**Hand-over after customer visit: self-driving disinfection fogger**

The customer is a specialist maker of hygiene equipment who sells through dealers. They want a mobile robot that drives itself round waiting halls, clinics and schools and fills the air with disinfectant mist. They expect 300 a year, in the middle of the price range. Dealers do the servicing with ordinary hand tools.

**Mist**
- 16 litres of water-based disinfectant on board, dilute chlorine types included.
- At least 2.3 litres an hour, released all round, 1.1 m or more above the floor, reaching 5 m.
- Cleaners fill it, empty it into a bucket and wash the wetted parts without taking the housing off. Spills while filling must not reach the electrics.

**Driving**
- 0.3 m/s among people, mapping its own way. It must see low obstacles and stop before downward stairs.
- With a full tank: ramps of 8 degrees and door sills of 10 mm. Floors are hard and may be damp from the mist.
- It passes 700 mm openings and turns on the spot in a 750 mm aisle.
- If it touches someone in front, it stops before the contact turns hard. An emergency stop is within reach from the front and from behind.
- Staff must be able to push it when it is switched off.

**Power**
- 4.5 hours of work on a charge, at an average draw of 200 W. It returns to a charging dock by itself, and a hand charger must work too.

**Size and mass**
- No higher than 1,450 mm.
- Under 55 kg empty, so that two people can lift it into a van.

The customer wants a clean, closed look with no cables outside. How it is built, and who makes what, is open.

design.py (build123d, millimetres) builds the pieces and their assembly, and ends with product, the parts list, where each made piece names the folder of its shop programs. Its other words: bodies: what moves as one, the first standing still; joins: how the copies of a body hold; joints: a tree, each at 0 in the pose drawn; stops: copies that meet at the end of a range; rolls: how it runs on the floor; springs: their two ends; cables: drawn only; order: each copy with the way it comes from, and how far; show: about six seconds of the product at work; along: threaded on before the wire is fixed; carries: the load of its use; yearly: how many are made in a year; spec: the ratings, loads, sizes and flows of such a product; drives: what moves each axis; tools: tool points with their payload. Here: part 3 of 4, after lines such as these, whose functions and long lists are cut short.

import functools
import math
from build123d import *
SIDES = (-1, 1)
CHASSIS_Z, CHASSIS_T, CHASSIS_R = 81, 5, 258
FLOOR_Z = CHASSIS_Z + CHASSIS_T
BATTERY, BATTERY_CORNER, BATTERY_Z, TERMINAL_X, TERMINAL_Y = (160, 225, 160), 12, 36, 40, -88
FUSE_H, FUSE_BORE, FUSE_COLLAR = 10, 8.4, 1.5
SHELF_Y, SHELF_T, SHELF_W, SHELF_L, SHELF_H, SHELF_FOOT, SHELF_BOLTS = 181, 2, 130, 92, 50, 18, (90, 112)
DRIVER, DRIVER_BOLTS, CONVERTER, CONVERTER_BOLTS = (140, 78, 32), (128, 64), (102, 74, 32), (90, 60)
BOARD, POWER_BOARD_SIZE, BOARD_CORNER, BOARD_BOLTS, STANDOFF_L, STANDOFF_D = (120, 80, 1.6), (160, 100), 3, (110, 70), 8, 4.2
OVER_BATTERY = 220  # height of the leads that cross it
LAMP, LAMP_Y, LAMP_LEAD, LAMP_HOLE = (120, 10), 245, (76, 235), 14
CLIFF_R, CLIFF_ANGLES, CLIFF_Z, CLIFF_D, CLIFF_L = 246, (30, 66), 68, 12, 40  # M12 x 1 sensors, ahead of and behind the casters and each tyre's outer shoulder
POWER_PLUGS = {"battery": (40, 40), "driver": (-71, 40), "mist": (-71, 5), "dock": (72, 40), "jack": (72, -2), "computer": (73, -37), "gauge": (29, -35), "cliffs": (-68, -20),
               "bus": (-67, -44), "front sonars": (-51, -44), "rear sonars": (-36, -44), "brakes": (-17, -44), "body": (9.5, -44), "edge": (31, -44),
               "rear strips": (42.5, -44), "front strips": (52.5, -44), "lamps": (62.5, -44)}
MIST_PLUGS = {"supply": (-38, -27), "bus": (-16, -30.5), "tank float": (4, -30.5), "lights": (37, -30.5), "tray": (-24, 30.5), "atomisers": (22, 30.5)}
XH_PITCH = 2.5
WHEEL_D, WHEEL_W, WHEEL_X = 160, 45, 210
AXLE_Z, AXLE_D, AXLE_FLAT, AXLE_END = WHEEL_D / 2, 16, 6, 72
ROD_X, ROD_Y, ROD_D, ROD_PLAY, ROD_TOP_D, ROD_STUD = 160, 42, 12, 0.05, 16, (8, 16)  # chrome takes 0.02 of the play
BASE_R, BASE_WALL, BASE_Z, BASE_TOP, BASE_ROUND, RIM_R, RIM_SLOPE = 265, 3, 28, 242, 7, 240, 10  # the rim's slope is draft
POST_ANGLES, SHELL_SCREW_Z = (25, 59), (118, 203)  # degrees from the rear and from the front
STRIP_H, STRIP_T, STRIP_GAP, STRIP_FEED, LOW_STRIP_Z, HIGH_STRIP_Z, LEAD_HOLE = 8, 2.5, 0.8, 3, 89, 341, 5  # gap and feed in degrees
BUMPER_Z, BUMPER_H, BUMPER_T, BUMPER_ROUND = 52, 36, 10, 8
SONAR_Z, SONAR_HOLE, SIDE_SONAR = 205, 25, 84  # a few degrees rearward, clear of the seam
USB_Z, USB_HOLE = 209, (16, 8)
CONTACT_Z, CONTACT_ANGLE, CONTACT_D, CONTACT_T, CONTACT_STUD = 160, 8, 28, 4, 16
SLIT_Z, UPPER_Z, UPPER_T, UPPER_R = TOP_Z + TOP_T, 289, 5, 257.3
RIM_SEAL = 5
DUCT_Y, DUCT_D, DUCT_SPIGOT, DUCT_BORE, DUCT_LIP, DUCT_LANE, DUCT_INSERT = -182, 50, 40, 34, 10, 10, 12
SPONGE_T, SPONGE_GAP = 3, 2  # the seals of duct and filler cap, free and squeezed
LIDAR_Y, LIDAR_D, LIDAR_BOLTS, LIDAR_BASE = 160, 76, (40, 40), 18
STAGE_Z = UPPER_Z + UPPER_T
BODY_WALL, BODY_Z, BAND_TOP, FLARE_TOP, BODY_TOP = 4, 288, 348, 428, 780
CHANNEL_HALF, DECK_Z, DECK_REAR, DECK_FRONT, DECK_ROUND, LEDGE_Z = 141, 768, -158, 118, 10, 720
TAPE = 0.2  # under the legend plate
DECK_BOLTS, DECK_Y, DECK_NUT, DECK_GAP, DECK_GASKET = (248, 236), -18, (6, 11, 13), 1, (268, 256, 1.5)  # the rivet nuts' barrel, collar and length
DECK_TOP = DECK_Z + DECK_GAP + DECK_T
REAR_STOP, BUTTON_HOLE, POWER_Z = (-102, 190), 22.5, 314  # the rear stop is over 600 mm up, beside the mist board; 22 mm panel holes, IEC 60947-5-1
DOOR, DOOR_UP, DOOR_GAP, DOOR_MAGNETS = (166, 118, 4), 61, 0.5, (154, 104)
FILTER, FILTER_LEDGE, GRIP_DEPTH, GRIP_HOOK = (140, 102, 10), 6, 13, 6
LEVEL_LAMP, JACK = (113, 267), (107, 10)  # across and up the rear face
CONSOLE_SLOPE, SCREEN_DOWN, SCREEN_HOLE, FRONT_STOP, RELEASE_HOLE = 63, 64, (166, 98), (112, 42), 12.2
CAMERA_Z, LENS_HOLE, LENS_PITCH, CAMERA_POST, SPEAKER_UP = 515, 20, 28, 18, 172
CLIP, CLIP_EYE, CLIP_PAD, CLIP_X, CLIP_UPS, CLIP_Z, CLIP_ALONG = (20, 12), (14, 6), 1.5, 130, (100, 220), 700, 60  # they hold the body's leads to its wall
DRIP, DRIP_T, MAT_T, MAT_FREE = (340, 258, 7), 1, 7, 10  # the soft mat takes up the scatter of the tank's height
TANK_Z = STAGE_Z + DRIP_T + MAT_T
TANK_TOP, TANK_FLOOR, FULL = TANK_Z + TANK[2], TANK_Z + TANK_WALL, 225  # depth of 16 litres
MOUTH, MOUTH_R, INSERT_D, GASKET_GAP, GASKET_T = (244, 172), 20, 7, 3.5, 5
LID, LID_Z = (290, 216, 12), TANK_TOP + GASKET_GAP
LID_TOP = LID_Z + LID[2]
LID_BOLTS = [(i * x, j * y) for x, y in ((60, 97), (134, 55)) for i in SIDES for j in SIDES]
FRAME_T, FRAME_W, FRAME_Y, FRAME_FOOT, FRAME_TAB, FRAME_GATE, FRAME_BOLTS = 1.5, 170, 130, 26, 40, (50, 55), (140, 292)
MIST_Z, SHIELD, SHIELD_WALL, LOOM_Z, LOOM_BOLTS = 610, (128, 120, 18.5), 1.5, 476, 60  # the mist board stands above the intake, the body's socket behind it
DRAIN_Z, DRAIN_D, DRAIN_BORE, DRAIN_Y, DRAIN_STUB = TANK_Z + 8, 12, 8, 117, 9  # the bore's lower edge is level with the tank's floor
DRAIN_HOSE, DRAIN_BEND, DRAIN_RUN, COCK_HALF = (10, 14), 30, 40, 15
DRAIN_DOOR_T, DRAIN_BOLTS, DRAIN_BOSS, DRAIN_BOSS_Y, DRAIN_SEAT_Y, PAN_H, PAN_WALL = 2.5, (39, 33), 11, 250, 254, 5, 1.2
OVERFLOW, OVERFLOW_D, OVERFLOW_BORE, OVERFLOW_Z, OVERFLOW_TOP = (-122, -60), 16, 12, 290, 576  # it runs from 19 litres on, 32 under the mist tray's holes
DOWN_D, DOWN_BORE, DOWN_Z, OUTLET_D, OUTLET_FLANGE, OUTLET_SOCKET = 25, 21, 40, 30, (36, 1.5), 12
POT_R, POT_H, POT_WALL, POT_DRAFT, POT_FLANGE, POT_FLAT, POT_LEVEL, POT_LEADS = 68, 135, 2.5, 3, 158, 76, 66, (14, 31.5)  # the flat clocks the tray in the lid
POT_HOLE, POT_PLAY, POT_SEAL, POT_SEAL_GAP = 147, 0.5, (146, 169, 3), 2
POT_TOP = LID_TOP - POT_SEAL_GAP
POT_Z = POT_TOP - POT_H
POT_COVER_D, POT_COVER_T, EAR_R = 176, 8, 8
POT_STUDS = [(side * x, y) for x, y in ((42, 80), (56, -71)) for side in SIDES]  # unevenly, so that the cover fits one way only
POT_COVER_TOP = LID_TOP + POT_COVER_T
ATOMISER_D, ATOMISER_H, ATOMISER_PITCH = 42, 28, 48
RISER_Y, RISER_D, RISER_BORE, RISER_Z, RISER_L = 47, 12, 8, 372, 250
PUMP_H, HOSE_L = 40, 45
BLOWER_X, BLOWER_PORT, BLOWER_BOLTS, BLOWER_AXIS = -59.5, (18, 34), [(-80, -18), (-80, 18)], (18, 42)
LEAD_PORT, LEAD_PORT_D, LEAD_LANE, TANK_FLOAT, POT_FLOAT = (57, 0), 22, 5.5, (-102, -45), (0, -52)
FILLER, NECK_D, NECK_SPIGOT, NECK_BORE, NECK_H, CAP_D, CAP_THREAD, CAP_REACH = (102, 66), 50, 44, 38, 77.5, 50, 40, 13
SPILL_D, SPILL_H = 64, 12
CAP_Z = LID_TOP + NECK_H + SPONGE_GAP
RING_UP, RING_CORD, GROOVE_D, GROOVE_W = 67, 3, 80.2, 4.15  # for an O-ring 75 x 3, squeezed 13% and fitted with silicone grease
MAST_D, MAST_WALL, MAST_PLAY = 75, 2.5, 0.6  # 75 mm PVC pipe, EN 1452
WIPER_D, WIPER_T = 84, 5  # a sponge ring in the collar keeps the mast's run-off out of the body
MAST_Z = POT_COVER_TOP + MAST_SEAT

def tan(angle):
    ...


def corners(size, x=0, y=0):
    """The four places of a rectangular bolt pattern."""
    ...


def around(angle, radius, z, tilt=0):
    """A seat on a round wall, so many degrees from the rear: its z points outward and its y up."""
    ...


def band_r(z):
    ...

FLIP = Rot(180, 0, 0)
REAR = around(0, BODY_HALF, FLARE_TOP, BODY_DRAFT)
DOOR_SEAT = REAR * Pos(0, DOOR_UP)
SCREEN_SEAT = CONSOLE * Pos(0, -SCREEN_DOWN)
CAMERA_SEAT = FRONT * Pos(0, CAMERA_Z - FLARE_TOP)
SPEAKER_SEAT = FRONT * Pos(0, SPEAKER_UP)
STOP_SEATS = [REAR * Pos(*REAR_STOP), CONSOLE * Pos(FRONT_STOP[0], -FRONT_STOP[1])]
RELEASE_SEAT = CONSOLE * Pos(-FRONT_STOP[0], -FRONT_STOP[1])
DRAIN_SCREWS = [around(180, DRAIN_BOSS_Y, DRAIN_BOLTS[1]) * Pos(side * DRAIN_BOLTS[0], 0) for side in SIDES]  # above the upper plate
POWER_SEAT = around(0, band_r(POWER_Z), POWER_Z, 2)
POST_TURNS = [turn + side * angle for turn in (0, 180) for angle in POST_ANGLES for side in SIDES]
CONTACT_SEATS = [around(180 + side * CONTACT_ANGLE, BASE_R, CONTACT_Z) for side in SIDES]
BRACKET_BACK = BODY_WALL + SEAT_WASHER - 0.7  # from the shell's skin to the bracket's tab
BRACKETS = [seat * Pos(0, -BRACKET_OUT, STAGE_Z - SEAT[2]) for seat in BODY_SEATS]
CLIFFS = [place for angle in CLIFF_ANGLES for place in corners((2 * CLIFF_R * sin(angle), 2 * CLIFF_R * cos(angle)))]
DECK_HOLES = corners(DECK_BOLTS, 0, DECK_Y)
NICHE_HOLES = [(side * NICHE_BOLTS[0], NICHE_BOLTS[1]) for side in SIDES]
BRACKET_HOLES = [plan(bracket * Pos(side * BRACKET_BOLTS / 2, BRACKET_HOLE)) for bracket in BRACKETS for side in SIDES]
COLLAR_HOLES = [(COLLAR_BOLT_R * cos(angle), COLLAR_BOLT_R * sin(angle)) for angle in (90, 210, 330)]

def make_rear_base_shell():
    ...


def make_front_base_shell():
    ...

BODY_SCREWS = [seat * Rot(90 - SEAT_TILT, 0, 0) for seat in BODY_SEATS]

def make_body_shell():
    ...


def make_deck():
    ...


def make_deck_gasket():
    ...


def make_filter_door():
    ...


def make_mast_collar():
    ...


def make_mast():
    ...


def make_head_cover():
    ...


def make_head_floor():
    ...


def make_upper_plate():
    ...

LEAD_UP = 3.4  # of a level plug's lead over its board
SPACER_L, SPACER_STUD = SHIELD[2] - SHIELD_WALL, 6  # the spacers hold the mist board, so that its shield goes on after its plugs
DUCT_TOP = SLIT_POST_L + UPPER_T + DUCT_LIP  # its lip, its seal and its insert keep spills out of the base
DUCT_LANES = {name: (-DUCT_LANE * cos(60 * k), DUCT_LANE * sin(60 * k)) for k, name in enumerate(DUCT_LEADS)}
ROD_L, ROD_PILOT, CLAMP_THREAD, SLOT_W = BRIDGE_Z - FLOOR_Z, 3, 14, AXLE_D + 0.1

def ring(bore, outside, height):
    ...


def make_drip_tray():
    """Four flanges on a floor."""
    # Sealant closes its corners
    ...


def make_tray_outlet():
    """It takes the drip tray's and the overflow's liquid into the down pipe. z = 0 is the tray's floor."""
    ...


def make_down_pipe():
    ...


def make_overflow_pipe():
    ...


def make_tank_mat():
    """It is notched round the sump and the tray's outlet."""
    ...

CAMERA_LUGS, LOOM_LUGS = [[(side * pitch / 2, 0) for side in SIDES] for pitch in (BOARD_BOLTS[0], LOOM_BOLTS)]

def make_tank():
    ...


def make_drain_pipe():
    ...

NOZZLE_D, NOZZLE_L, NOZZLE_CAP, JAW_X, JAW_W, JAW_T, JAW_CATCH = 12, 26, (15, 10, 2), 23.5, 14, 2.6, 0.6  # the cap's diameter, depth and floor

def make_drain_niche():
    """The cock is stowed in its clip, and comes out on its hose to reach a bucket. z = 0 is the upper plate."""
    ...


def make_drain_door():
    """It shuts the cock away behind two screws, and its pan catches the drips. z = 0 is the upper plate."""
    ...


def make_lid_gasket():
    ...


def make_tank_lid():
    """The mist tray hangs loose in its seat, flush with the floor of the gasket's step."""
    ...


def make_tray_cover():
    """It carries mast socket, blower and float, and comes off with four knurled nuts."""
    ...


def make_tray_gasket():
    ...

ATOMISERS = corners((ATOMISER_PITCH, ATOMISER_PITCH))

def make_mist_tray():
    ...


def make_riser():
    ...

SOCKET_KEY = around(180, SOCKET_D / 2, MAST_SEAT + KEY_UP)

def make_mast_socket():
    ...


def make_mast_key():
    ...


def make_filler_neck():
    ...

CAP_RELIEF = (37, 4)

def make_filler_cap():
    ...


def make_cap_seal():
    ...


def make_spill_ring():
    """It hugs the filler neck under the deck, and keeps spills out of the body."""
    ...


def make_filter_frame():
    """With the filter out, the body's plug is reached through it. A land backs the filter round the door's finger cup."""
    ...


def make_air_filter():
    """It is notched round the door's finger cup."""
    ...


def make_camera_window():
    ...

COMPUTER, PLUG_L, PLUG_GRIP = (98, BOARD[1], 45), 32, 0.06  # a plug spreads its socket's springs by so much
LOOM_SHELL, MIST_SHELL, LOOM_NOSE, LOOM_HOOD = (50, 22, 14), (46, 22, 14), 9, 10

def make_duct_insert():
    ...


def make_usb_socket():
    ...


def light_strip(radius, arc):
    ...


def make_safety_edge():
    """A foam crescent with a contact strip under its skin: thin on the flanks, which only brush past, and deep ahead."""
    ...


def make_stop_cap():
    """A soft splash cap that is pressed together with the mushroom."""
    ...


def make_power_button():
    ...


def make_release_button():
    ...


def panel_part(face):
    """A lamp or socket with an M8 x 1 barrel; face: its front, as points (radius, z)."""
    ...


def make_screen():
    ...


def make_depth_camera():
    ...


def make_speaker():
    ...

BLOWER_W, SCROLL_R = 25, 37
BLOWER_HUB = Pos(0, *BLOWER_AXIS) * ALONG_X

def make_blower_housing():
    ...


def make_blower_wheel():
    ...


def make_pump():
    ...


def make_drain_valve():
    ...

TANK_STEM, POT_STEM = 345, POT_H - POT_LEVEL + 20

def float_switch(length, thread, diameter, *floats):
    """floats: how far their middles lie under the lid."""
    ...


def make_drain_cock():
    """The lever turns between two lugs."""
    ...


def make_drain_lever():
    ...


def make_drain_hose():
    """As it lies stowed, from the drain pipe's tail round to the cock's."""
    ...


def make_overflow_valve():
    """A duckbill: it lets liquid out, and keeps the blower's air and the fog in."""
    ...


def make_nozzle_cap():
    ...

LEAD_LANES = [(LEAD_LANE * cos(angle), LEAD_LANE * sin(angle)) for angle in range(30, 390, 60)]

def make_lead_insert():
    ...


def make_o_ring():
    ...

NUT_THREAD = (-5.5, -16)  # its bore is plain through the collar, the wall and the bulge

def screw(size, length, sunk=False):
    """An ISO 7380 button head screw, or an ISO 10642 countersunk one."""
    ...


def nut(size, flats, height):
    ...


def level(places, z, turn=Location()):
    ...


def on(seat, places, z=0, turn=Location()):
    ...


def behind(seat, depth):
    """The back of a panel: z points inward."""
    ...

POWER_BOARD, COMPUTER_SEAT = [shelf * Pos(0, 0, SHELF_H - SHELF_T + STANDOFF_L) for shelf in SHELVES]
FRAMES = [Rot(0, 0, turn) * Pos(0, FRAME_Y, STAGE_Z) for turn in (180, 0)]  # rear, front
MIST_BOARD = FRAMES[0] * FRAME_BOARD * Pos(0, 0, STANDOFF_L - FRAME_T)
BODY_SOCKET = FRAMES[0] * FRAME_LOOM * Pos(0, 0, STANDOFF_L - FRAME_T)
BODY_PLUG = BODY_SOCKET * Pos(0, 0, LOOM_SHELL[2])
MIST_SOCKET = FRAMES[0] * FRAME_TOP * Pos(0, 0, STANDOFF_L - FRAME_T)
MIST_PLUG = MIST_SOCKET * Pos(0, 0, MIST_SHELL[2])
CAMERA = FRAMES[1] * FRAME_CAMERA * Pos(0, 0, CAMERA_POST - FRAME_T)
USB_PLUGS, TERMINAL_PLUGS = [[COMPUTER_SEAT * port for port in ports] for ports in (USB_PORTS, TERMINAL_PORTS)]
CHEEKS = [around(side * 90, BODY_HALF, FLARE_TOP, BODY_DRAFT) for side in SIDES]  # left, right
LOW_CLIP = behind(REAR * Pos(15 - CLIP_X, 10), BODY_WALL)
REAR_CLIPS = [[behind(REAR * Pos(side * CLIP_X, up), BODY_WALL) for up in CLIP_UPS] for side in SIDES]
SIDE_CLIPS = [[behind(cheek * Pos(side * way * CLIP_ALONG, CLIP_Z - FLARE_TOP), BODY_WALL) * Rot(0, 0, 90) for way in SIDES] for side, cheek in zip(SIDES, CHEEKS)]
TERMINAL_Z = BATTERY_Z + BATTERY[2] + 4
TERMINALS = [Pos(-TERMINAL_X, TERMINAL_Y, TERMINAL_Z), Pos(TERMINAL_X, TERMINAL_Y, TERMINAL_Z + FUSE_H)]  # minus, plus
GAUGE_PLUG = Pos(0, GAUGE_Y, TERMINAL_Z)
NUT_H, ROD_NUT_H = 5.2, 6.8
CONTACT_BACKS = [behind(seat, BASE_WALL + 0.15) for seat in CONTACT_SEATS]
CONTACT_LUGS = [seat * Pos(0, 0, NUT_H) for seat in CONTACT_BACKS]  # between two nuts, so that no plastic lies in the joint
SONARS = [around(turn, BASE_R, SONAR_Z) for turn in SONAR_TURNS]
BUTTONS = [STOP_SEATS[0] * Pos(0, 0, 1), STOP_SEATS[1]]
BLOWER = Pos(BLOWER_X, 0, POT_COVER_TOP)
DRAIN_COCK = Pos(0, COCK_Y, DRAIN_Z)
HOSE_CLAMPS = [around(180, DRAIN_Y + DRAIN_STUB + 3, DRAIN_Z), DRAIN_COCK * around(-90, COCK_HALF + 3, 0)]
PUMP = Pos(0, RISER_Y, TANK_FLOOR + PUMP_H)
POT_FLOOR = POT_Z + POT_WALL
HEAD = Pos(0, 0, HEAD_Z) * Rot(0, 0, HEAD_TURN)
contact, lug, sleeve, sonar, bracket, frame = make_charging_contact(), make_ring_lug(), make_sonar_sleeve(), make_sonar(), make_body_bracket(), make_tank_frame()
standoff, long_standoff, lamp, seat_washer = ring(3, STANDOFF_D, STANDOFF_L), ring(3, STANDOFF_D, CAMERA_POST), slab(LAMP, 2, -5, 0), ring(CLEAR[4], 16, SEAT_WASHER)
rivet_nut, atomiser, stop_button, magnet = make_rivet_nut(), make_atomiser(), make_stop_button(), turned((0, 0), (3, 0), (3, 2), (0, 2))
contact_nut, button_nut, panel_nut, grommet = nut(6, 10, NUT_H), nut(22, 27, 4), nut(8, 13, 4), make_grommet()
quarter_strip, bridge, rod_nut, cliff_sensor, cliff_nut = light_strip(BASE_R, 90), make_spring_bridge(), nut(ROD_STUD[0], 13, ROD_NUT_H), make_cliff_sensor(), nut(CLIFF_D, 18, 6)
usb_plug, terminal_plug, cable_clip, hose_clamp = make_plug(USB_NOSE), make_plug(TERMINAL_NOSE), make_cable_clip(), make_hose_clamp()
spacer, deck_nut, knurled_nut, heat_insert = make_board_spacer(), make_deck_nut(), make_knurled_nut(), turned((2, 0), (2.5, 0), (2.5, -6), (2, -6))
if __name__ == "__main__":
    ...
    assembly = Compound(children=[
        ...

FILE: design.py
        Pos(0, DUCT_Y, SLIT_Z + DUCT_TOP - DUCT_INSERT) * make_duct_insert(),  # Duct insert-1
        make_rear_base_shell(),  # Rear base shell-1
        Rot(0, 0, 180) * make_front_base_shell(),  # Front base shell-1
        *[around(turn, BASE_R, z) * screw(4, 8) for turn in POST_TURNS for z in SHELL_SCREW_Z],  # Shell screw
        *[place * contact for place in CONTACT_SEATS],  # Charging contact
        *[place * Pos(0, 0, z) * contact_nut for place in CONTACT_BACKS for z in (0, NUT_H + 1)],  # Contact nut
        *[place * sleeve for place in SONARS],  # Sonar sleeve
        *[place * sonar for place in SONARS],  # Ultrasonic sensor
        around(0, BASE_R, USB_Z) * make_usb_socket(),  # Service socket-1
        *[Pos(0, 0, LOW_STRIP_Z) * Rot(0, 0, turn) * quarter_strip for turn in range(0, 360, 90)],  # Base light strip
        Pos(0, 0, BUMPER_Z) * make_safety_edge(),  # Safety edge-1
        Pos(0, 0, UPPER_Z) * make_upper_plate(),  # Upper plate-1
        Pos(0, 0, UPPER_Z) * ring(2 * UPPER_R, 2 * (UPPER_R + RIM_SEAL), UPPER_T),  # Rim seal-1
        *[place * bracket for place in BRACKETS],  # Body bracket
        *[place * screw(4, 10) for place in level(BRACKET_HOLES, UPPER_Z, FLIP)],  # Bracket screw
        *[place * Pos(0, 0, -BRACKET_BACK) * seat_washer for place in BODY_SCREWS],  # Seat washer
        Pos(0, 0, STAGE_Z) * make_drip_tray(),  # Drip tray-1
        Pos(*OVERFLOW, STAGE_Z + DRIP_T) * make_tray_outlet(),  # Tray outlet-1
        Pos(*OVERFLOW, DOWN_Z) * make_down_pipe(),  # Down pipe-1
        Pos(0, 0, STAGE_Z + DRIP_T) * make_tank_mat(),  # Tank mat-1
        Pos(0, 0, TANK_Z) * make_tank(),  # Tank-1
        *[place * rivet_nut for place in level(LID_BOLTS, TANK_TOP)],  # Rivet nut
        around(180, DRAIN_Y, DRAIN_Z) * make_drain_pipe(),  # Drain pipe-1
        Pos(0, 0, DRAIN_Z) * make_drain_hose(),  # Drain hose-1
        *[place * hose_clamp for place in HOSE_CLAMPS],  # Hose clamp
        DRAIN_COCK * make_drain_cock(),  # Drain cock-1
        DRAIN_COCK * make_drain_lever(),  # Drain lever-1
        DRAIN_COCK * around(90, COCK_HALF + NOZZLE_L, 0) * make_nozzle_cap(),  # Nozzle cap-1
        Pos(0, 0, STAGE_Z) * make_drain_niche(),  # Drain niche-1
        *[Pos(0, 0, STAGE_Z) * place * heat_insert for place in DRAIN_SCREWS],  # Niche insert
        Pos(0, 0, STAGE_Z) * make_drain_door(),  # Drain door-1
        *[Pos(0, DRAIN_SEAT_Y - DRAIN_BOSS_Y, STAGE_Z) * place * screw(4, 10) for place in DRAIN_SCREWS],  # Drain door screw
        *[place * screw(4, 8) for place in level(NICHE_HOLES, STAGE_Z + 3)],  # Niche screw
        Pos(*OVERFLOW, OVERFLOW_Z) * make_overflow_pipe(),  # Overflow pipe-1
        Pos(*OVERFLOW, OVERFLOW_Z) * make_overflow_valve(),  # Overflow valve-1
        Pos(0, 0, TANK_TOP + (GASKET_GAP - GASKET_T) / 2) * make_lid_gasket(),  # Lid gasket-1
        Pos(0, 0, LID_Z) * make_tank_lid(),  # Tank lid-1
        *[Pos(x, y, LID_TOP + FRAME_T * (abs(x) < FRAME_W / 2)) * screw(5, 30) for x, y in LID_BOLTS],  # Lid screw
        *[place * frame for place in FRAMES],  # Tank frame
        *[place * screw(5, 8) for place in level(corners(FRAME_BOLTS), STAGE_Z + FRAME_T)],  # Frame screw
        *[place * screw(5, 30) for place in level(POT_STUDS, LID_Z, FLIP)],  # Cover stud
        Pos(0, 0, POT_TOP) * make_mist_tray(),  # Mist tray-1
        Pos(0, 0, POT_TOP + (POT_SEAL_GAP - POT_SEAL[2]) / 2) * make_tray_gasket(),  # Tray gasket-1
        Pos(0, 0, LID_TOP) * make_tray_cover(),  # Tray cover-1
        *[place * knurled_nut for place in level(POT_STUDS, POT_COVER_TOP)],  # Knurled nut
        *[place * atomiser for place in level(ATOMISERS, POT_FLOOR)],  # Atomiser
        *[place * screw(4, 10) for place in level(ATOMISERS, POT_Z, FLIP)],  # Atomiser screw
        Pos(0, 0, POT_Z) * make_drain_valve(),  # Tray drain valve-1
        Pos(0, 0, POT_FLOOR) * nut(10, 16, 5),  # Valve nut-1
        Pos(0, RISER_Y, RISER_Z) * make_riser(),  # Riser-1
        PUMP * Pos(0, 0, 1) * ring(RISER_D - 1, RISER_D + 4, HOSE_L),  # Pump hose-1
        PUMP * make_pump(),  # Pump-1
        Pos(*TANK_FLOAT, LID_Z) * float_switch(TANK_STEM, LID[2], 24, TANK_STEM - 14, LID_Z - TANK_FLOOR - FULL),  # Tank float switch-1
        Pos(*POT_FLOAT, LID_TOP) * float_switch(POT_STEM, POT_COVER_T, 18, POT_STEM - 14),  # Tray float switch-1
        Pos(*LEAD_PORT, LID_TOP) * make_lead_insert(),  # Lead insert-1
        BLOWER * make_blower_housing(),  # Blower housing-1
        BLOWER * BLOWER_HUB * make_blower_wheel(),  # Blower wheel-1
        *[place * screw(3, 10) for place in level(BLOWER_BOLTS, POT_COVER_TOP + 3)],  # Blower screw
        Pos(0, 0, POT_COVER_TOP) * make_mast_socket(),  # Mast socket-1
        Pos(0, 0, POT_COVER_TOP + RING_UP) * make_o_ring(),  # Mast seal-1
        Pos(0, 0, POT_COVER_TOP) * SOCKET_KEY * FLIP * make_mast_key(),  # Mast key-1
        Pos(*FILLER, LID_TOP) * make_filler_neck(),  # Filler neck-1
        Pos(*FILLER, CAP_Z - (SPONGE_GAP + SPONGE_T) / 2) * make_cap_seal(),  # Cap seal-1
        Pos(*FILLER, CAP_Z) * make_filler_cap(),  # Filler cap-1
        *[place * long_standoff for place in on(CAMERA, CAMERA_LUGS, -CAMERA_POST)],  # Camera standoff
        CAMERA * make_depth_camera(),  # Depth camera-1
        *[place * screw(3, 8) for place in on(CAMERA, CAMERA_LUGS, 2)],  # Camera screw
        make_body_shell(),  # Body shell-1
        *[place * screw(4, 12, True) for place in BODY_SCREWS],  # Body screw
        Pos(*FILLER, DECK_Z - BODY_WALL - SPILL_H) * make_spill_ring(),  # Spill ring-1
        *[place * deck_nut for place in level(DECK_HOLES, DECK_Z)],  # Deck nut
        Pos(0, 0, DECK_Z) * make_deck_gasket(),  # Deck gasket-1
        Pos(0, 0, DECK_Z + DECK_GAP) * make_deck(),  # Deck-1
        *[place * screw(4, 16) for place in level(DECK_HOLES, DECK_TOP)],  # Deck screw
        Pos(0, 0, DECK_TOP) * make_mast_collar(),  # Mast collar-1
        Pos(0, 0, DECK_TOP) * ring(MAST_D - 2, WIPER_D, WIPER_T),  # Mast wiper-1
        *[place * cable_clip for clips in ([LOW_CLIP], *REAR_CLIPS, *SIDE_CLIPS) for place in clips],  # Cable clip
        *[place * screw(4, 12) for place in level(COLLAR_HOLES, DECK_Z + DECK_GAP, FLIP)],  # Collar screw
        STOP_SEATS[0] * Pos(0, 0, TAPE) * ring(BUTTON_HOLE, 58, 1 - TAPE),  # Stop legend plate-1
        *[place * stop_button for place in BUTTONS],  # Emergency stop button
        BUTTONS[0] * make_stop_cap(),  # Stop button cap-1
        POWER_SEAT * make_power_button(),  # Power button-1
        *[place * button_nut for place in (*[behind(seat, BODY_WALL) for seat in STOP_SEATS], behind(POWER_SEAT, BODY_WALL + 0.53))],  # Button nut
        RELEASE_SEAT * make_release_button(),  # Brake release button-1
        behind(RELEASE_SEAT, BODY_WALL) * cliff_nut,  # Release nut-1
        REAR * Pos(LEVEL_LAMP) * panel_part([(3, 2), (2, 4), (0, 4.5)]),  # Level lamp-1
        REAR * Pos(JACK) * panel_part([(2.9, 2), (2.9, -7), (0, -7)]),  # Charging socket-1
        *[behind(REAR * Pos(place), BODY_WALL) * panel_nut for place in (LEVEL_LAMP, JACK)],  # Panel nut
        SCREEN_SEAT * make_screen(),  # Touch screen-1
        SPEAKER_SEAT * Pos(0, 0, -BODY_WALL) * make_speaker(),  # Speaker-1
        behind(CAMERA_SEAT, BODY_WALL) * make_camera_window(),  # Camera window-1
        DOOR_SEAT * Pos(0, 0, -BODY_WALL) * make_filter_frame(),  # Filter frame-1
        DOOR_SEAT * Pos(0, 0, -BODY_WALL - 0.5 - FILTER[2]) * make_air_filter(),  # Air filter-1
        DOOR_SEAT * make_filter_door(),  # Filter door-1

        *[place * magnet for z in (-BODY_WALL - 2, -BODY_WALL) for place in on(DOOR_SEAT, corners(DOOR_MAGNETS), z)],  # Magnet
        Pos(0, 0, HIGH_STRIP_Z) * light_strip(band_r(HIGH_STRIP_Z), 360),  # Body light strip-1
        Pos(0, 0, MAST_Z) * make_mast(),  # Mast-1
        HEAD * make_head_floor(),  # Head floor-1
        HEAD * make_head_cover(),  # Head cover-1
    ])


# ---- Harness

def at(seat, x=0, y=0, z=0):
    return (seat * Pos(x, y, z)).position


def lead(d, *points, finish="black rubber", body="frame"):
    """A cable along straight runs through the points, with every corner bent to 3.6 diameters."""
    path = [Vector(point) for point in points]
    ways = [(b - a).normalized() for a, b in zip(path, path[1:])]
    marks = [(path[0], ways[0])]
    for corner, before, after in zip(path[1:], ways, ways[1:]):
        reach = max(3.6 * d * tan(before.get_angle(after) / 2), d)
        marks += [(corner - before * reach, before), (corner + after * reach, after)]
    marks.append((path[-1], ways[-1]))
    return {"d": d, "finish": finish, "through": [[body, [round(value, 2) for value in point], [round(value, 4) for value in way]] for point, way in marks]}


def power_plug(name, z, dx=0, dy=0):
    """Out of a plug of the power board and up to z."""
    foot = at(POWER_BOARD, POWER_PLUGS[name][0] + dx, POWER_PLUGS[name][1] + dy, BOARD[2])
    return [foot, (foot.X, foot.Y, z)]


def mist_plug(name, z):
    """Out of a plug of the mist board, up or down to z."""
    foot = at(MIST_BOARD, *MIST_PLUGS[name], BOARD[2] + LEAD_UP)
    return [foot, (foot.X, foot.Y, z)]


def port(plug, reach, z):
    """Out of a plug of the computer, and up to z."""
    bend = at(plug, z=PLUG_L + reach)
    return [at(plug, z=PLUG_L), bend, (bend.X, bend.Y, z)]


def duct(name, low, high):
    """Up one lane of the harness duct."""
    x, y = DUCT_LANES[name]
    return [(x, DUCT_Y + y, low), (x, DUCT_Y + y, high)]


def body_socket(x, z):
    """From z straight into the top or the bottom of the body's socket."""
    end = at(BODY_SOCKET, x, math.copysign(LOOM_SHELL[1] / 2, z - LOOM_Z), LOOM_SHELL[2] / 2)
    return [(end.X, end.Y, z), end]


def body_plug(side, up, x):
    """Out of one end of the body's plug, free past the filter frame, and to the rear wall."""
    return [at(BODY_PLUG, side * reach, up, LOOM_HOOD / 2) for reach in (LOOM_SHELL[0] / 2, FILTER[0] / 2 + 8)] + [clipped(REAR, x, LOOM_Z + up - FLARE_TOP)]


def clipped(wall, x, y):
    """In line with the eyes of the clips on a wall of the body."""
    return at(wall, x, y, -BODY_WALL - CLIP_PAD - CLIP_EYE[1] / 2)


def to_console(side, up, lane, end, higher=0):
    """From the body's plug up the rear wall, and forward along a cheek."""
    x, top = side * (CLIP_X + lane), CLIP_Z + higher - FLARE_TOP
    return [*body_plug(side, up, x), clipped(REAR, x, top), *[clipped(CHEEKS[side > 0], side * y, top) for y in (-110, end)]]


def to_band(up, lane, z):
    """From the body's plug down through the low clip to z."""
    x = LOW_CLIP.position.X + lane
    return [*body_plug(-1, up, x), clipped(REAR, x, z - FLARE_TOP)]


def tail(seat, depth, reach, x=0, y=0):
    """Toward the back of a part in a panel."""
    return [at(seat, x, y, -depth - reach), at(seat, x, y, -depth)]


def driver_end(side, y, reach):
    x = DRIVER[0] / 2 - 14
    return [(side * x, y, FLOOR_Z + 16), (side * (x + reach), y, FLOOR_Z + 16)]


def converter_end(y, z, x):
    return [(14 - CONVERTER[0] / 2, y, z), (x, y, z)]


def cliff_lead(n, pin, z, *points):
    """From its own pin of the cliff sensors' plug, up to z and on to a sensor."""
    high = points[-1][2] if points else z
    return lead(2.4, *power_plug("cliffs", z, 0, XH_PITCH * (pin - 4.5)), *points, (*CLIFFS[n], high), (*CLIFFS[n], CLIFF_Z + CLIFF_L))


def mist_socket(name, x):
    """From a plug of the mist board up into the side of the mist unit's socket."""
    end = at(MIST_SOCKET, -x, MIST_SHELL[1] / 2, MIST_SHELL[2] / 2)
    return [*mist_plug(name, end.Z), end]


def mist_unit(x, up):
    """Out of the front of the mist unit's plug."""
    return [at(MIST_PLUG, -x, -MIST_SHELL[1] / 2 - reach, up) for reach in (0, 12)]


def tray_lead(k, x, up, high, low):
    """From the mist unit's plug round the mast's socket, and down one lane of the insert in the tray's cover."""
    u, v = LEAD_PORT[0] + LEAD_LANES[k][0], LEAD_PORT[1] + LEAD_LANES[k][1]
    return [*mist_unit(x, up), (u, -45, high), (u, v, high), (u, v, low)]


def lamp_end(side, z):
    """Down through a grommet of the chassis plate, into the end of a floor lamp."""
    x, y, low = side * (LAMP_LEAD[0] + 1.5), side * (LAMP_LEAD[1] + 2), CHASSIS_Z - 3.7
    return [(x, y, z), (x, y, low), (side * LAMP[0] / 2, side * (LAMP_Y - 2), low)]


def strip_end(turn):
    """Through the base shell into the back of a light strip."""
    return tail(around(turn, BASE_R, LOW_STRIP_Z), 0, 16)


def motor_lead(side, name):
    """From the driver along the battery, then in a free loop into the hollow axle."""
    fixed = lead(5, *driver_end(side, 24 - SHELF_Y, 40), (side * 96, -105, FLOOR_Z + 16))
    loop = [["frame", [side * 100, -42, 165], [side * 0.1, 1, 0]], [f"{name} slider", [side * (WHEEL_X - 90), 0, AXLE_Z + 45], [0, 0, -1]],
            [f"{name} slider", [side * (WHEEL_X - 90), 0, AXLE_Z + 18], [0, 0, -1]], [f"{name} slider", [side * (WHEEL_X - AXLE_END), 0, AXLE_Z], [side, 0, 0]]]
    return {**fixed, "through": fixed["through"] + loop}


RED, BUMPER_LEAD = "red rubber", (LAMP_LEAD[0], LAMP_LEAD[1] - 2)
ATOMISER_TOP, POT_LEAD_Z, BLOWER_LEAD_Z = POT_FLOOR + ATOMISER_H, POT_TOP - POT_LEADS[1], POT_COVER_TOP + BLOWER_AXIS[1]
HIGH_STRIP = around(STRIP_FEED, band_r(HIGH_STRIP_Z), HIGH_STRIP_Z)
SONAR_CHAIN = SONARS[:1:-1]
SCREEN_SIDE = SCREEN_SEAT * Pos(SCREEN_HOLE[0] / 2 - 0.5, -25, -11)

# Rails
#   VBAT    battery, 25.6 V (29.2 on charge), 40 A fuse on its terminal, 6 mm2 leads to the power board; 21 A at rated load, 33 A at peak
#   VDRIVE  power board, two 30 A stop relays in series, precharge and 25 A fuse, 2 x 4 mm2: wheel driver, 12 A rated, 24 A peak
#   VBRAKE  power board, the same relays and a 2 A fuse, or the release button: both brakes, 0.9 A
#   VMIST   power board, the same relays and 7.5 A fuse, 2 x 1.5 mm2: mist converter, 5.4 A
#   24 V    mist converter, regulated, 10 A, 2 x 1.5 mm2: mist board, 5.5 A; there 2 A fuses for the atomisers, 0.5 A for each other load
#   VON     power board, 3 A fuse and power button: its three converters, 1.6 A
#   12 V    power board, 2 A: computer, with lidar and depth camera on its USB ports, 1.6 A
#   VAUX    power board, 12 V 2 A: relay coils, base light strips, floor lamps, cliff sensors, and the mist board's standby, 1.1 A
#   5 V     power board, 2 A: touch screen 1 A, ultrasonic sensors 0.2 A, its own controller
#   Charge  dock contacts through an ideal diode and a 15 A fuse, or the socket through a diode and a 5 A fuse; no current can come out of either
# Loads and inputs
#   Hub motors, with Hall sensors and encoders: wheel driver, one hybrid lead each, limited to 12 A; the driver takes CAN from the computer,
#     is set to 0.3 m/s for work among people and to ramps of 1 m/s2, and shorts their windings when its supply drops.
#     On descents, which its inertial sensor shows, the computer asks for 0.1 m/s; at a sill that stops it, it backs off and takes a run-up
#   Brakes: a switch on the power board, which goes to half voltage once they are off, through the brake lead, the driver's terminals and two cores of each hybrid lead. Springs set them
#     whenever the relays open. The release button frees them for as long as it is held, also when switched off or on the hand charger
#   Stop buttons: one contact of each in the coil of each stop relay. The board's controller finds a welded contact,
#     and after a stop button it closes the relays again only after a reset on the touch screen
#   Safety edge: a comparator on the power board, which drops both relays and opens the driver's forward enable, in the brake lead.
#     The controller can then close the relays for 4.5 s, in which the robot can only back off; once the edge is free, it goes on with its round
#   Cliff sensors, eight: inputs of the power board, which reports them on RS485 and drops the relays if the computer does not answer
#   Atomisers, pump, drain valve, blower, body light strip: one fuse and one switch each on the mist board's 24 V
#   Float switches and blower tachometer: inputs of the mist board; they and the level lamp work on standby, with the robot stopped for filling
#   Lidar, depth camera, touch screen, service socket: USB of the computer
#   Both boards, the ultrasonic sensors and the battery's BMS, which counts the charge left: its RS485
#   Speaker: the touch screen's amplifier
#   Light strips: dimmed by half, by the switches of both boards
# Every lead of the body shell ends in the body's plug, which is pulled through the filter door before the shell is lifted.
# Every lead of the mist tray and its cover ends in the mist plug, which is pulled through the hatch under the deck.
# The light strips' leads pass their holes with bare crimp contacts, and get their plugs inside.
# Each lead is drawn as one core, without its ties, its plugs on the boards and the sealed in-line plugs of the tray's units
cables = [
    # battery, drives and charging
    lead(5, at(TERMINALS[0], 0, -21, 3), at(TERMINALS[0], 0, -49.4, 3), *power_plug("battery", TERMINAL_Z + 3, 0, 3.6)[::-1]),
    lead(5, at(TERMINALS[1], 0, -21, 3), *power_plug("battery", TERMINAL_Z + FUSE_H + 3, 0, -3.6)[::-1], finish=RED),
    lead(3, at(GAUGE_PLUG, 0, -16, 6), at(GAUGE_PLUG, 0, -26, 6), (12, -140, 184), (29, -170, 184), *power_plug("gauge", 184)[::-1]),
    lead(7, *power_plug("driver", 184), (-124, -170, 184), *driver_end(-1, -170, 68)[::-1]),
    lead(4, *power_plug("brakes", 160), (-45, -236, 160), (-84, -234, 160), (-106, -205, 160), *driver_end(-1, -205, 50)[::-1]),
    motor_lead(-1, "left"), motor_lead(1, "right"),
    lead(4, *port(TERMINAL_PLUGS[1], 35, 198), (116, -SHELF_Y, 198), *driver_end(1, -SHELF_Y, 60)[::-1]),
    lead(4, *power_plug("dock", 198, 0, 2.5), (92, -110, 198), (92, 190, 214), at(CONTACT_LUGS[0], 0, -54, 3), at(CONTACT_LUGS[0], 0, -21, 3)),
    lead(4, *power_plug("dock", 192, 0, -2.5), (102, -143, 192), (100, 150, 222), (0, 215, 222), at(CONTACT_LUGS[1], 0, -60, 3), at(CONTACT_LUGS[1], 0, -21, 3), finish=RED),
    # computer and sensors
    lead(4, *power_plug("computer", 205), (108, -180, 205), *port(TERMINAL_PLUGS[0], 27, 205)[::-1]),
    lead(4, *port(USB_PLUGS[2], 15, 212), (0, LIDAR_Y, 212), (0, LIDAR_Y, SLIT_Z)),
    lead(4, *port(USB_PLUGS[0], 30, 199), (-100, 60, 204), (-100, -224, 204), (0, -224, USB_Z), at(around(0, BASE_R, USB_Z), z=-16)),
    lead(4, *port(USB_PLUGS[3], 15, OVER_BATTERY), (-5, 40, OVER_BATTERY), *duct("camera", OVER_BATTERY, 322), (-174, -160, 322), (-174, 150, 330), (-90, 160, 400),
         at(CAMERA, 90, 0, 12), at(CAMERA, 45, 0, 12)),
    *[lead(3, *power_plug("rear sonars", 186, 1.6 * side), (side * 22 - 36, -238, 192), (side * 84, -230, 196), (side * 140, -195, SONAR_Z), *tail(seat, 20, 22))
      for side, seat in zip(SIDES, SONARS)],
    lead(3, *power_plug("front sonars", 175), (-66, -218, 175), (-106, -205, 175), (-106, 110, 175), *tail(SONAR_CHAIN[0], 20, 22, 4)),
    *[lead(3, *tail(a, 20, 22, -4)[::-1], *tail(b, 20, 22, 4)) for a, b in zip(SONAR_CHAIN, SONAR_CHAIN[1:])],
    lead(3, (0, BASE_R, BUMPER_Z), (0, BASE_R - 20, BUMPER_Z), (*BUMPER_LEAD, BUMPER_Z), (*BUMPER_LEAD, 186), (86, 200, 186), (86, -205, 186), *power_plug("edge", 186)[::-1]),
    cliff_lead(2, 1, 168, (100, -210, 168)), cliff_lead(6, 2, 168, (130, -205, 168)),
    cliff_lead(7, 3, 168, (124, -202, 168), (205, -100, 186), (205, 70, 186)), cliff_lead(3, 4, 168, (100, -200, 168), (108, -165, 168), (130, -130, 190), (130, 160, 190)),
    cliff_lead(0, 5, 168), cliff_lead(4, 6, 168, (-130, -194, 168)),
    cliff_lead(5, 7, 168, (-132, -188, 168), (-205, -100, 186), (-205, 70, 186)), cliff_lead(1, 8, 194, (-104, -178, 194), (-104, 100, 194)),
    # lights of the base
    *[lead(2.5, *power_plug("rear strips", z, 1.3 * side), (side * 13, -248.7, z), *strip_end(side * STRIP_FEED)) for side, z in zip(SIDES, (170, 176))],
    *[lead(2.5, *power_plug("front strips", z, 1.3 * side), (66, -233, z), (96, -222, z), (96, 190, z), (56, 228, z), (side * 13, 248.7, z), *strip_end(180 - side * STRIP_FEED)) for side, z in zip(SIDES, (177, 173))],
    lead(2.5, *power_plug("lamps", 162, -1.3), (50, -242, 162), (-40, -242, 162), *lamp_end(-1, 162)),
    lead(2.5, *power_plug("lamps", 181, 1.3), (92, -214, 181), (92, 200, 181), *lamp_end(1, 181)),
    # up to the body's socket
    lead(6, *power_plug("body", 198), *duct("body", 214, 345), *body_socket(2, 430)),
    lead(4, *power_plug("jack", 196), *duct("jack", 214, 335), *body_socket(14, 410)),
    lead(4, *port(USB_PLUGS[1], 23, OVER_BATTERY + 6), (5, 80, OVER_BATTERY + 6), *duct("screen", OVER_BATTERY, 325), *body_socket(-10, 385)),
    lead(4, *mist_plug("lights", 530), *body_socket(10, 505)),
    # from the body's plug: buttons, screen, socket and lights
    lead(3.5, *body_plug(-1, 2.5, -CLIP_X - 4.5), clipped(REAR, -CLIP_X - 4.5, 140), at(BUTTONS[0], -32.5, 0, -38), at(BUTTONS[0], -10, 0, -38)),
    lead(3.5, *to_console(-1, 7, 0, 80), *tail(BUTTONS[1], 45, 14)),
    lead(3, *to_band(-2, -4.5, 313), at(POWER_SEAT, -50, 0, -30), at(POWER_SEAT, -10, 0, -30)),
    lead(3, *to_band(-6.5, 0, HIGH_STRIP_Z), (-40, -240, HIGH_STRIP_Z), *tail(HIGH_STRIP, 0, 22)),
    lead(5, *to_console(1, 0, 4.3, 90), *tail(SCREEN_SEAT, 18, 24, -60, 20)),
    lead(2.5, *to_console(1, 4.2, -1, 78, 4.5), *tail(RELEASE_SEAT, 20, 12)),
    lead(2.5, *body_plug(1, 7.5, CLIP_X - 4.5), clipped(REAR, CLIP_X - 4.5, 234), at(REAR, LEVEL_LAMP[0], 248, -25), *tail(REAR * Pos(LEVEL_LAMP), 13, 12)),
    lead(4, *[at(BODY_PLUG, x, -6.5, LOOM_HOOD / 2) for x in (LOOM_SHELL[0] / 2, JACK[0])], *tail(REAR * Pos(JACK), 13, 16)),
    lead(2.5, at(SCREEN_SIDE), at(SCREEN_SIDE, 16), at(SPEAKER_SEAT, 98, 0, -BODY_WALL - 13.5), at(SPEAKER_SEAT, 14, 0, -BODY_WALL - 13.5)),
    # mist unit
    lead(6, *power_plug("mist", 200), (-87, -122, 200), (-87, -122, 96), *converter_end(166, 96, -87)[::-1]),
    lead(6, *converter_end(196, 106, -87), (-87, -95, 106), (-87, -95, 212), *duct("mist", 212, 340), (-48, -143, 410), (-48, -143, 495), *mist_plug("supply", 525)[::-1]),
    lead(3.5, *power_plug("bus", 190), *duct("bus", 215, 338), (-40, -143, 432), (-40, -143, 492), *mist_plug("bus", 520)[::-1]),
    lead(2.5, *mist_plug("tank float", 541), (-10, -134.5, 541), (-68, -134.5, 541), (-68, -134.5, 698), (*TANK_FLOAT, 698), (*TANK_FLOAT, LID_TOP)),
    lead(5, *mist_socket("atomisers", 14)), lead(5, *mist_socket("tray", -14)),
    *[lead(3, *tray_lead(k, x, up, high, low), (u, v, low), (u, v, ATOMISER_TOP))
      for k, x, up, high, low, u, v in ((1, 8, 7.5, 734, 595, 35, 35), (2, 1, 7.5, 726, 610, -13, 13), (3, 1, 2.5, 718, 610, -13, -13), (4, 8, 2.5, 718, 595, 35, -35))],
    lead(3, *tray_lead(0, 15, 7.5, 726, POT_LEAD_Z), (86, 3, POT_LEAD_Z), (86, 3, at(PUMP, z=30).Z), at(PUMP, 0, -25, 30), at(PUMP, 0, -25)),
    lead(3, *tray_lead(5, 15, 2.5, 718, POT_LEAD_Z), (86, -3, POT_LEAD_Z), (86, -3, POT_Z - 25), (40, 0, POT_Z - 25), (13, 0, POT_Z - 25)),
    lead(3, *mist_unit(-17, 5), (BLOWER_X, -50, BLOWER_LEAD_Z), at(BLOWER, 0, BLOWER_AXIS[0] - SCROLL_R, BLOWER_AXIS[1])),
    lead(2.5, *mist_unit(-8, 5), (*POT_FLOAT, at(MIST_PLUG, z=5).Z), (*POT_FLOAT, POT_COVER_TOP))]


# ---- Product

def each(name, *numbers):
    """The copies of a piece: each("Tyre", 2) gives both, each("Buffer", 5, 8) the fifth to the eighth."""
    first, last = numbers if len(numbers) == 2 else (1, numbers[0])
    return [f"{name}-{n}" for n in range(first, last + 1)]


def made(name, material, finish, **words):
    return {name: {"folder": name.lower().replace(" ", "_"), "material": material, "finish": finish, **words}}


def bought(name, what, finish=None, grams=None, material=None, **words):
    given = {"finish": finish, "grams": grams, "material": material}
    return {name: {"bought": what, **{key: value for key, value in given.items() if value}, **words}}


def thread(male, d, pitch, start, end, at=(0, 0)):
    return {"male": male, "d": d, "pitch": pitch, "from": [*at, start], "to": [*at, end]}


def way(seat, sign=1):
    return [round(sign * value, 5) for value in Plane(seat).z_dir]


def put(copies, source=None, travel=60, **words):
    copies = [copies] if isinstance(copies, str) else copies
    return {"put": copies, **({"from": source, "travel": travel} if source else {}), **words}


def group(name, *steps):
    return {"group": name, "steps": list(steps)}


ABOVE, BELOW, AHEAD, ASTERN = [0, 0, 1], [0, 0, -1], [0, 1, 0], [0, -1, 0]
HUB_MOTOR = "brushless hub servo motor 160 x 45, 24 V 150 W, 6 N m rated and 12 peak, with Hall sensors, 4096 count encoder, spring-applied holding brake 5 N m (24 V 10 W), two sealed 6003 bearings and a soft wet-grip tyre, friction at least 0.45 on damp hard floors"
CASTER = "twin-wheel swivel caster 75 mm, 60 kg, polyurethane treads, ball races"
LIDAR = "planar lidar scanner 360 degrees, 20 m, 5 V 2.5 W, with brushless spindle motor and encoder"
BLOWER_UNIT = "moisture-proof blower fan 75 x 25 with brushless motor, 24 V 6 W, Hall sensors and tachometer"
SONAR = "ultrasonic distance sensor 0.25 to 2.5 m, 5 V, RS485, in its rubber sleeve"
COCK = "quarter-turn ball cock, PP, 8 mm bore, with a tail for 10 mm hose and friction seals"
WHITE, BLACK = "white paint", "black paint"
SIDE_NAMES = ("left", "right")

pieces = {
    **made("Chassis plate", "mild steel S235", BLACK), **made("Top plate", "aluminium 6061-T6", "black anodised aluminium"), **made("Upper plate", "aluminium 6061-T6", "black anodised aluminium"),
    **made("Shell post", "mild steel S235", "zinc steel"), **made("Slit post", "aluminium 6061-T6", "black anodised aluminium"),
    **made("Slider", "aluminium 6061-T6", "aluminium"), **made("Axle clamp", "structural steel S355", "zinc steel"), **made("Spring bridge", "structural steel S355", "zinc steel"),
    **made("Guide rod", "steel C45", "chrome", threads=[thread(True, ROD_STUD[0], 1.25, -ROD_PILOT, -ROD_STUD[1]), thread(True, ROD_STUD[0], 1.25, ROD_L + ROD_PILOT, ROD_L + ROD_STUD[1])]),
    **made("Spring", "spring steel", "zinc steel"), **made("Battery tray", "steel DC01", BLACK), **made("Battery cover", "steel DC01", BLACK),
    **made("Battery pad", "foam", "dark grey foam"), **made("Electronics shelf", "aluminium 5052-H32", "aluminium"),
    **made("Power board", "FR4", "green"), **made("Mist board", "FR4", "green"), **made("Board shield", "PA12", "dark grey plastic"),
    **made("Slit liner", "ABS", "black plastic"), **made("Harness duct", "acetal (POM)", "black plastic"),
    **made("Rear base shell", "ABS", WHITE), **made("Front base shell", "ABS", WHITE),
    **made("Charging contact", "brass C360", "nickel", threads=[thread(True, 6, 1, -2.5, -CONTACT_STUD)]),
    **made("Body bracket", "mild steel S235", "zinc steel"), **made("Drip tray", "stainless steel 304", "stainless steel"), **made("Tank frame", "stainless steel 304", "stainless steel"),
    **made("Tank mat", "foam", "dark grey foam"), **made("Tank", "HDPE", "#e4e4dc plastic"),
    **made("Drain pipe", "HDPE", "#e4e4dc plastic"), **made("Drain niche", "PA12", "dark grey plastic"), **made("Drain door", "PA12", WHITE), **made("Overflow pipe", "HDPE", "#e4e4dc plastic"),
    **made("Tray outlet", "PVC", "dark grey plastic"), **made("Down pipe", "PVC", "dark grey plastic"),
    **made("Lid gasket", "foam", "dark grey foam"), **made("Tank lid", "PVC", "grey plastic"), **made("Mist tray", "PVC", "grey plastic"), **made("Riser", "PVC", "grey plastic"),
    **made("Tray cover", "PVC", "grey plastic"), **made("Tray gasket", "foam", "dark grey foam"), **made("Deck gasket", "foam", "dark grey foam"),
    **made("Mast socket", "PVC", "grey plastic"), **made("Mast key", "PVC", "grey plastic"), **made("Spill ring", "foam", "dark grey foam"),
    **made("Filler neck", "PVC", "grey plastic", threads=[thread(False, CAP_THREAD, 2, NECK_H, NECK_H - CAP_REACH - 3)]),
    **made("Filler cap", "PP", "black plastic", threads=[thread(True, CAP_THREAD, 2, -CAP_RELIEF[1], -CAP_REACH)]),
    **made("Body shell", "ABS", WHITE), **made("Deck", "acrylic", "black plastic"), **made("Mast collar", "PVC", "white plastic"),
    **made("Camera window", "acrylic", "clear"), **made("Filter frame", "resin", "white plastic"), **made("Air filter", "foam", "dark grey foam"), **made("Filter door", "resin", WHITE),
    **made("Mast", "PVC", "white plastic"), **made("Head floor", "ABS", "white plastic"), **made("Head cover", "ABS", "white plastic"),
    **bought("Hub motor stator", HUB_MOTOR, "steel", 1850), **bought("Hub motor rotor", HUB_MOTOR, "dark grey paint", 1100), **bought("Tyre", HUB_MOTOR, "black rubber", 420, "rubber"),
    **bought("Hub bearing inner ring", HUB_MOTOR, "steel", 12), **bought("Hub bearing outer ring", HUB_MOTOR, "steel", 28),
    **bought("Caster plate", CASTER, "zinc steel", 120), **bought("Caster fork", CASTER, "dark grey plastic", 60), **bought("Caster wheel", CASTER, "grey plastic", 120, "TPU"),
    **bought("Guide bush", "linear ball bearing LM12UU, 12 x 21 x 30, sealed", "steel", 42),
    **bought("Buffer", "rubber washer 11.6 x 17 x 2", "black rubber", material="rubber NBR"), **bought("Seat washer", "self-adhesive rubber washer 4.5 x 16 x 4", "black rubber", material="rubber EPDM"),
    **bought("Cap seal", "closed-cell EPDM sponge washer 36 x 50 x 3", "dark grey foam", material="foam"), **bought("Mast seal", "ORING 75x3, with silicone grease", "black rubber", material="rubber EPDM"),
    **bought("Duct seal", "self-adhesive closed-cell EPDM sponge washer 39 x 50 x 3", "dark grey foam", material="foam"), **bought("Mast wiper", "closed-cell EPDM sponge ring 73 x 84 x 5", "dark grey foam", material="foam"),
    **bought("Duct insert", "slit sealing insert for a 34 mm bore and six leads, soft EPDM", "black rubber", material="rubber EPDM"), **bought("Overflow valve", "duckbill valve for 16 mm pipe, silicone", "white rubber", material="silicone"),
    **bought("Drain hose", "braided silicone hose 10 x 14, 250 long", "white rubber", material="silicone"), **bought("Hose clamp", "ear clamp 14.5, stainless", "stainless steel", material="stainless steel 304"),
    **bought("Nozzle cap", "push-on end cap for 12 mm tube, silicone", "white rubber", material="silicone"),
    **bought("Lead insert", "slit sealing insert for a 22 mm bore and six leads, soft EPDM", "black rubber", material="rubber EPDM"),
    **bought("Pump hose", "silicone hose 11 x 16, 45 long", "white rubber", material="silicone"),
    **bought("Rim seal", "self-adhesive EPDM foam strip 5 x 5", "dark grey foam", material="foam"),
    **bought("Battery", "LiFePO4 battery pack 25.6 V 40 Ah with BMS protection, thermistor, coulomb counter and isolated RS485", "#27497a plastic", 9000, threads=[thread(False, 6, 1, BATTERY[2] + 4, BATTERY[2] - 10, (side * TERMINAL_X, TERMINAL_Y)) for side in SIDES]),
    **bought("Battery fuse", "terminal fuse 40 A 58 V", "red plastic", 15), **bought("Ring lug", "crimp ring terminal M6", "tin", 3, "copper"),
    **bought("Fuse lug", "crimp ring terminal M8", "tin", 4, "copper"), **bought("Fuse bush", "insulating shoulder bush for M6, 8 x 10, phenolic", "black plastic", 1, "bakelite"),
    **bought("Wheel driver", "two-channel brushless servo driver for 20 to 36 V, 2 x 15 A, CAN, with forward enable input, brake terminals and short-circuit braking", "black anodised aluminium", 450),
    **bought("Mist converter", "potted buck-boost converter, 18 to 36 V in, regulated 24 V 10 A out", "aluminium", 300),
    # The plugs' latches and contacts are not drawn
    **bought("USB plug", "moulded USB-A plug of a lead", "black plastic", 8), **bought("Terminal plug", "four-way 3.81 mm terminal plug with hood", "green plastic", 8),
    **bought("Body socket", "sealed keyed 20-way panel socket, 5 A a pin", "black plastic", 22), **bought("Body plug", "sealed keyed latching 20-way plug, 5 A a pin", "black plastic", 20),
    **bought("Mist socket", "sealed keyed 18-way panel socket, 5 A a pin", "black plastic", 20), **bought("Mist plug", "sealed keyed latching 18-way plug, 5 A a pin", "black plastic", 18),
    **bought("Battery plug", "angled keyed push-pull plug of the battery's data lead", "black plastic", 6, "PA6"),
    **bought("Cable clip", "self-adhesive cable clip, nylon", "white plastic", 1, "PA6"),
    **bought("Cliff sensor", "infrared floor sensor M12x1 with background suppression, 20 to 120 mm, 12 V 0.3 W, NPN", "nickel", 18, threads=[thread(True, CLIFF_D, 1, CLIFF_L - 6, 0)]),
    **bought("Sensor nut", "ISO4035 M12x1 A2", "stainless steel", material="stainless steel 304"), **bought("Rod nut", "ISO4032 M8x1.25 A2, thread lock", "stainless steel", material="stainless steel 304"),
    **bought("Navigation computer", "fanless computer 12 V 15 W with Wi-Fi, inertial sensor, USB, CAN and RS485", "dark grey paint", 550),
    **bought("Lidar base", LIDAR, "black plastic", 110, threads=[thread(False, 3, 0.5, 0, 7, place) for place in corners(LIDAR_BOLTS)]), **bought("Lidar head", LIDAR, "black plastic", 80),
    **bought("Sonar sleeve", SONAR, "#3a3d3a rubber", 7, "rubber EPDM"), **bought("Ultrasonic sensor", SONAR, "grey plastic", 14),
    **bought("Service socket", "USB-C panel socket, bonded in", "light grey plastic", 5),
    **bought("Base light strip", "LED strip 8 mm in a silicone diffuser, blue, 12 V 1.5 W, self-adhesive, 410 long", "#9db4ff plastic", 11, "silicone"),
    **bought("Body light strip", "LED strip 8 mm in a silicone diffuser, blue, 24 V 6 W, self-adhesive, 1650 long", "#9db4ff plastic", 45, "silicone"),
    **bought("Floor lamp", "LED bar 120 mm, violet, 12 V 1 W, self-adhesive", "#8f7dff plastic", 10),
    **bought("Safety edge", "contact safety edge on a foam cushion, 36 high and 10 to 55 deep, self-adhesive, with 8k2 end resistor", "black rubber", 360, "foam"),
    **bought("Rivet nut", "sealed knurled rivet nut M5 with 3.5 collar, 18 long as set", "stainless steel", 5, "stainless steel 316", threads=[thread(False, 5, 0.8, *NUT_THREAD)]),
    **bought("Deck nut", "knurled rivet nut M4 with an 11 x 1 collar, 13 long as set", "stainless steel", 2, "stainless steel 316", threads=[thread(False, 4, 0.7, NUT_THREAD[0], -DECK_NUT[2])]),
    **bought("Knurled nut", "DIN466 M5x0.8 A4", "stainless steel", material="stainless steel 316"), **bought("Niche insert", "INSERT M4x6"),
    **bought("Drain cock", COCK, "white plastic", 9, "PP"), **bought("Drain lever", COCK, "grey plastic", 3, "PP"),
    **bought("Atomiser", "submersible ultrasonic atomiser 1.7 MHz, 20 mm ceramic disc, 24 V 28 W, 0.65 L/h", "stainless steel", 110, "stainless steel 316", threads=[thread(False, 4, 0.7, 0, 10)]),
    **bought("Tray drain valve", "submersible solenoid valve 24 V 3 W, normally closed, PP", "black plastic", 70, "PP", threads=[thread(True, 10, 1, 0, 9)]),
    **bought("Valve nut", "ISO4035 M10x1", material="stainless steel 316"),
    **bought("Pump", "submersible brushless pump 24 V 4 W, 2 m head, with inlet strainer", "black plastic", 70, "ABS"),
    **bought("Tank float switch", f"two-level float switch, reed, resistor coded, PP, with gasket, stem {TANK_STEM}", "white plastic", 34, "PP", threads=[thread(True, 10, 1.5, 0, LID[2])]),
    **bought("Tray float switch", f"float switch, reed, PP, with gasket, stem {POT_STEM}", "white plastic", 12, "PP", threads=[thread(True, 10, 1.5, 0, POT_COVER_T)]),
    **bought("Blower housing", BLOWER_UNIT, "black plastic", 60), **bought("Blower wheel", BLOWER_UNIT, "black plastic", 30),
    **bought("Depth camera", "USB depth camera 5 V 2 W", "dark grey paint", 80),
    **bought("Emergency stop button", "emergency stop switch 22 mm, latching, 2 NC, 5 A", "red plastic", 45, threads=[thread(True, 22, 1.5, 0, -16)]),
    **bought("Stop legend plate", "self-adhesive legend plate for 22 mm stop buttons", "yellow plastic", 3), **bought("Stop button cap", "silicone splash cap for 40 mm mushrooms", "white plastic", 25, "silicone"),
    **bought("Power button", "latching push switch 22 mm, green ring lamp, 24 V 5 A", "#17a868 plastic", 30, threads=[thread(True, 22, 1.5, 0, -16)]),
    **bought("Brake release button", "sealed momentary push switch 12 mm, 36 V 2 A", "black plastic", 8, threads=[thread(True, 12, 1, 0, -13)]),
    **bought("Release nut", "ISO4035 M12x1 A2", "stainless steel", material="stainless steel 304"),
    **bought("Button nut", "panel nut M22x1.5", "nickel", 6, threads=[thread(False, 22, 1.5, 0, 4)]), **bought("Panel nut", "ISO4035 M8x1 A2", "stainless steel", material="stainless steel 304"),
    **bought("Level lamp", "panel indicator lamp M8x1, red, 5 V", "#a02028 plastic", 4, threads=[thread(True, 8, 1, 0, -8)]), **bought("Charging socket", "JACK 5.5x2.1", "black plastic"),
    **bought("Touch screen", "7 inch USB touch screen 5 V 5 W with amplifier, taped bezel", "black plastic", 380), **bought("Speaker", "loudspeaker 50 mm, 8 ohm 3 W, taped gasket", "black plastic", 45),
    **bought("Magnet", "MAGNET 6x2"), **bought("Contact nut", "ISO4032 M6x1 A2", "stainless steel", material="stainless steel 304"),
    **bought("Standoff", f"STANDOFF M3x{STANDOFF_L}"), **bought("Camera standoff", f"STANDOFF M3x{CAMERA_POST}"),
    **bought("Board spacer", "hexagon spacer M3 x 17, male and female, stainless", "stainless steel", 3, "stainless steel 304",
             threads=[thread(True, 3, 0.5, 0, -SPACER_STUD), thread(False, 3, 0.5, SPACER_L, SPACER_L - 8)]),
    **bought("Deck screw", "ISO7380 M4x16 A4, blackened, nylon lock patch", "blackened steel", material="stainless steel 316"),
    **bought("Grommet", "rubber grommet for a 14 mm hole in 5 mm plate", "black rubber", material="rubber EPDM"),
}
# Screws are stainless. Those that clamp metal to metal come with a patch of thread lock; those that touch plastic or the battery with a nylon patch.
for size, names in {
        "ISO7380 M3x8": ("Board screw", "Camera screw"), "ISO7380 M3x10": ("Lidar screw",), "ISO7380 M4x6": ("Driver screw", "Shelf screw", "Cover screw"),
        "ISO7380 M4x10": ("Post screw", "Bracket screw"), "ISO7380 M5x8": ("Battery screw", "Frame screw"), "ISO7380 M5x12": ("Bridge screw",),
        "ISO7380 M6x16": ("Clamp screw", "Slit post screw"), "ISO10642 M5x10": ("Caster screw",)}.items():
    for name in names:
        pieces |= bought(name, f"{size} A2, thread lock", "stainless steel", material="stainless steel 304")
for size, names in {
        "ISO7380 M3x8": ("Shield screw",), "ISO7380 M3x10": ("Blower screw",), "ISO7380 M4x8": ("Shell screw", "Niche screw"), "ISO7380 M4x10": ("Liner screw", "Atomiser screw", "Drain door screw"),
        "ISO7380 M4x12": ("Collar screw",), "ISO7380 M5x30": ("Lid screw", "Cover stud"), "ISO7380 M6x12": ("Terminal screw",), "ISO7380 M6x20": ("Fuse screw",),
        "ISO10642 M4x10": ("Top screw",), "ISO10642 M4x12": ("Body screw",)}.items():
    for name in names:
        pieces |= bought(name, f"{size} A4, nylon lock patch", "stainless steel", material="stainless steel 316")


def hub_copies(n):
    """The fixed and the turning copies of one hub motor."""
    return ([f"Hub motor stator-{n}", *each("Hub bearing inner ring", 2 * n - 1, 2 * n)], [f"Hub motor rotor-{n}", f"Tyre-{n}", *each("Hub bearing outer ring", 2 * n - 1, 2 * n)])


bodies = {"frame": ["Chassis plate-1"], "lidar head": ["Lidar head-1"], "blower wheel": ["Blower wheel-1"], "drain lever": ["Drain lever-1"]}
joints, stops, springs, drives, joins, drive_steps = [], [], [], [], [], []
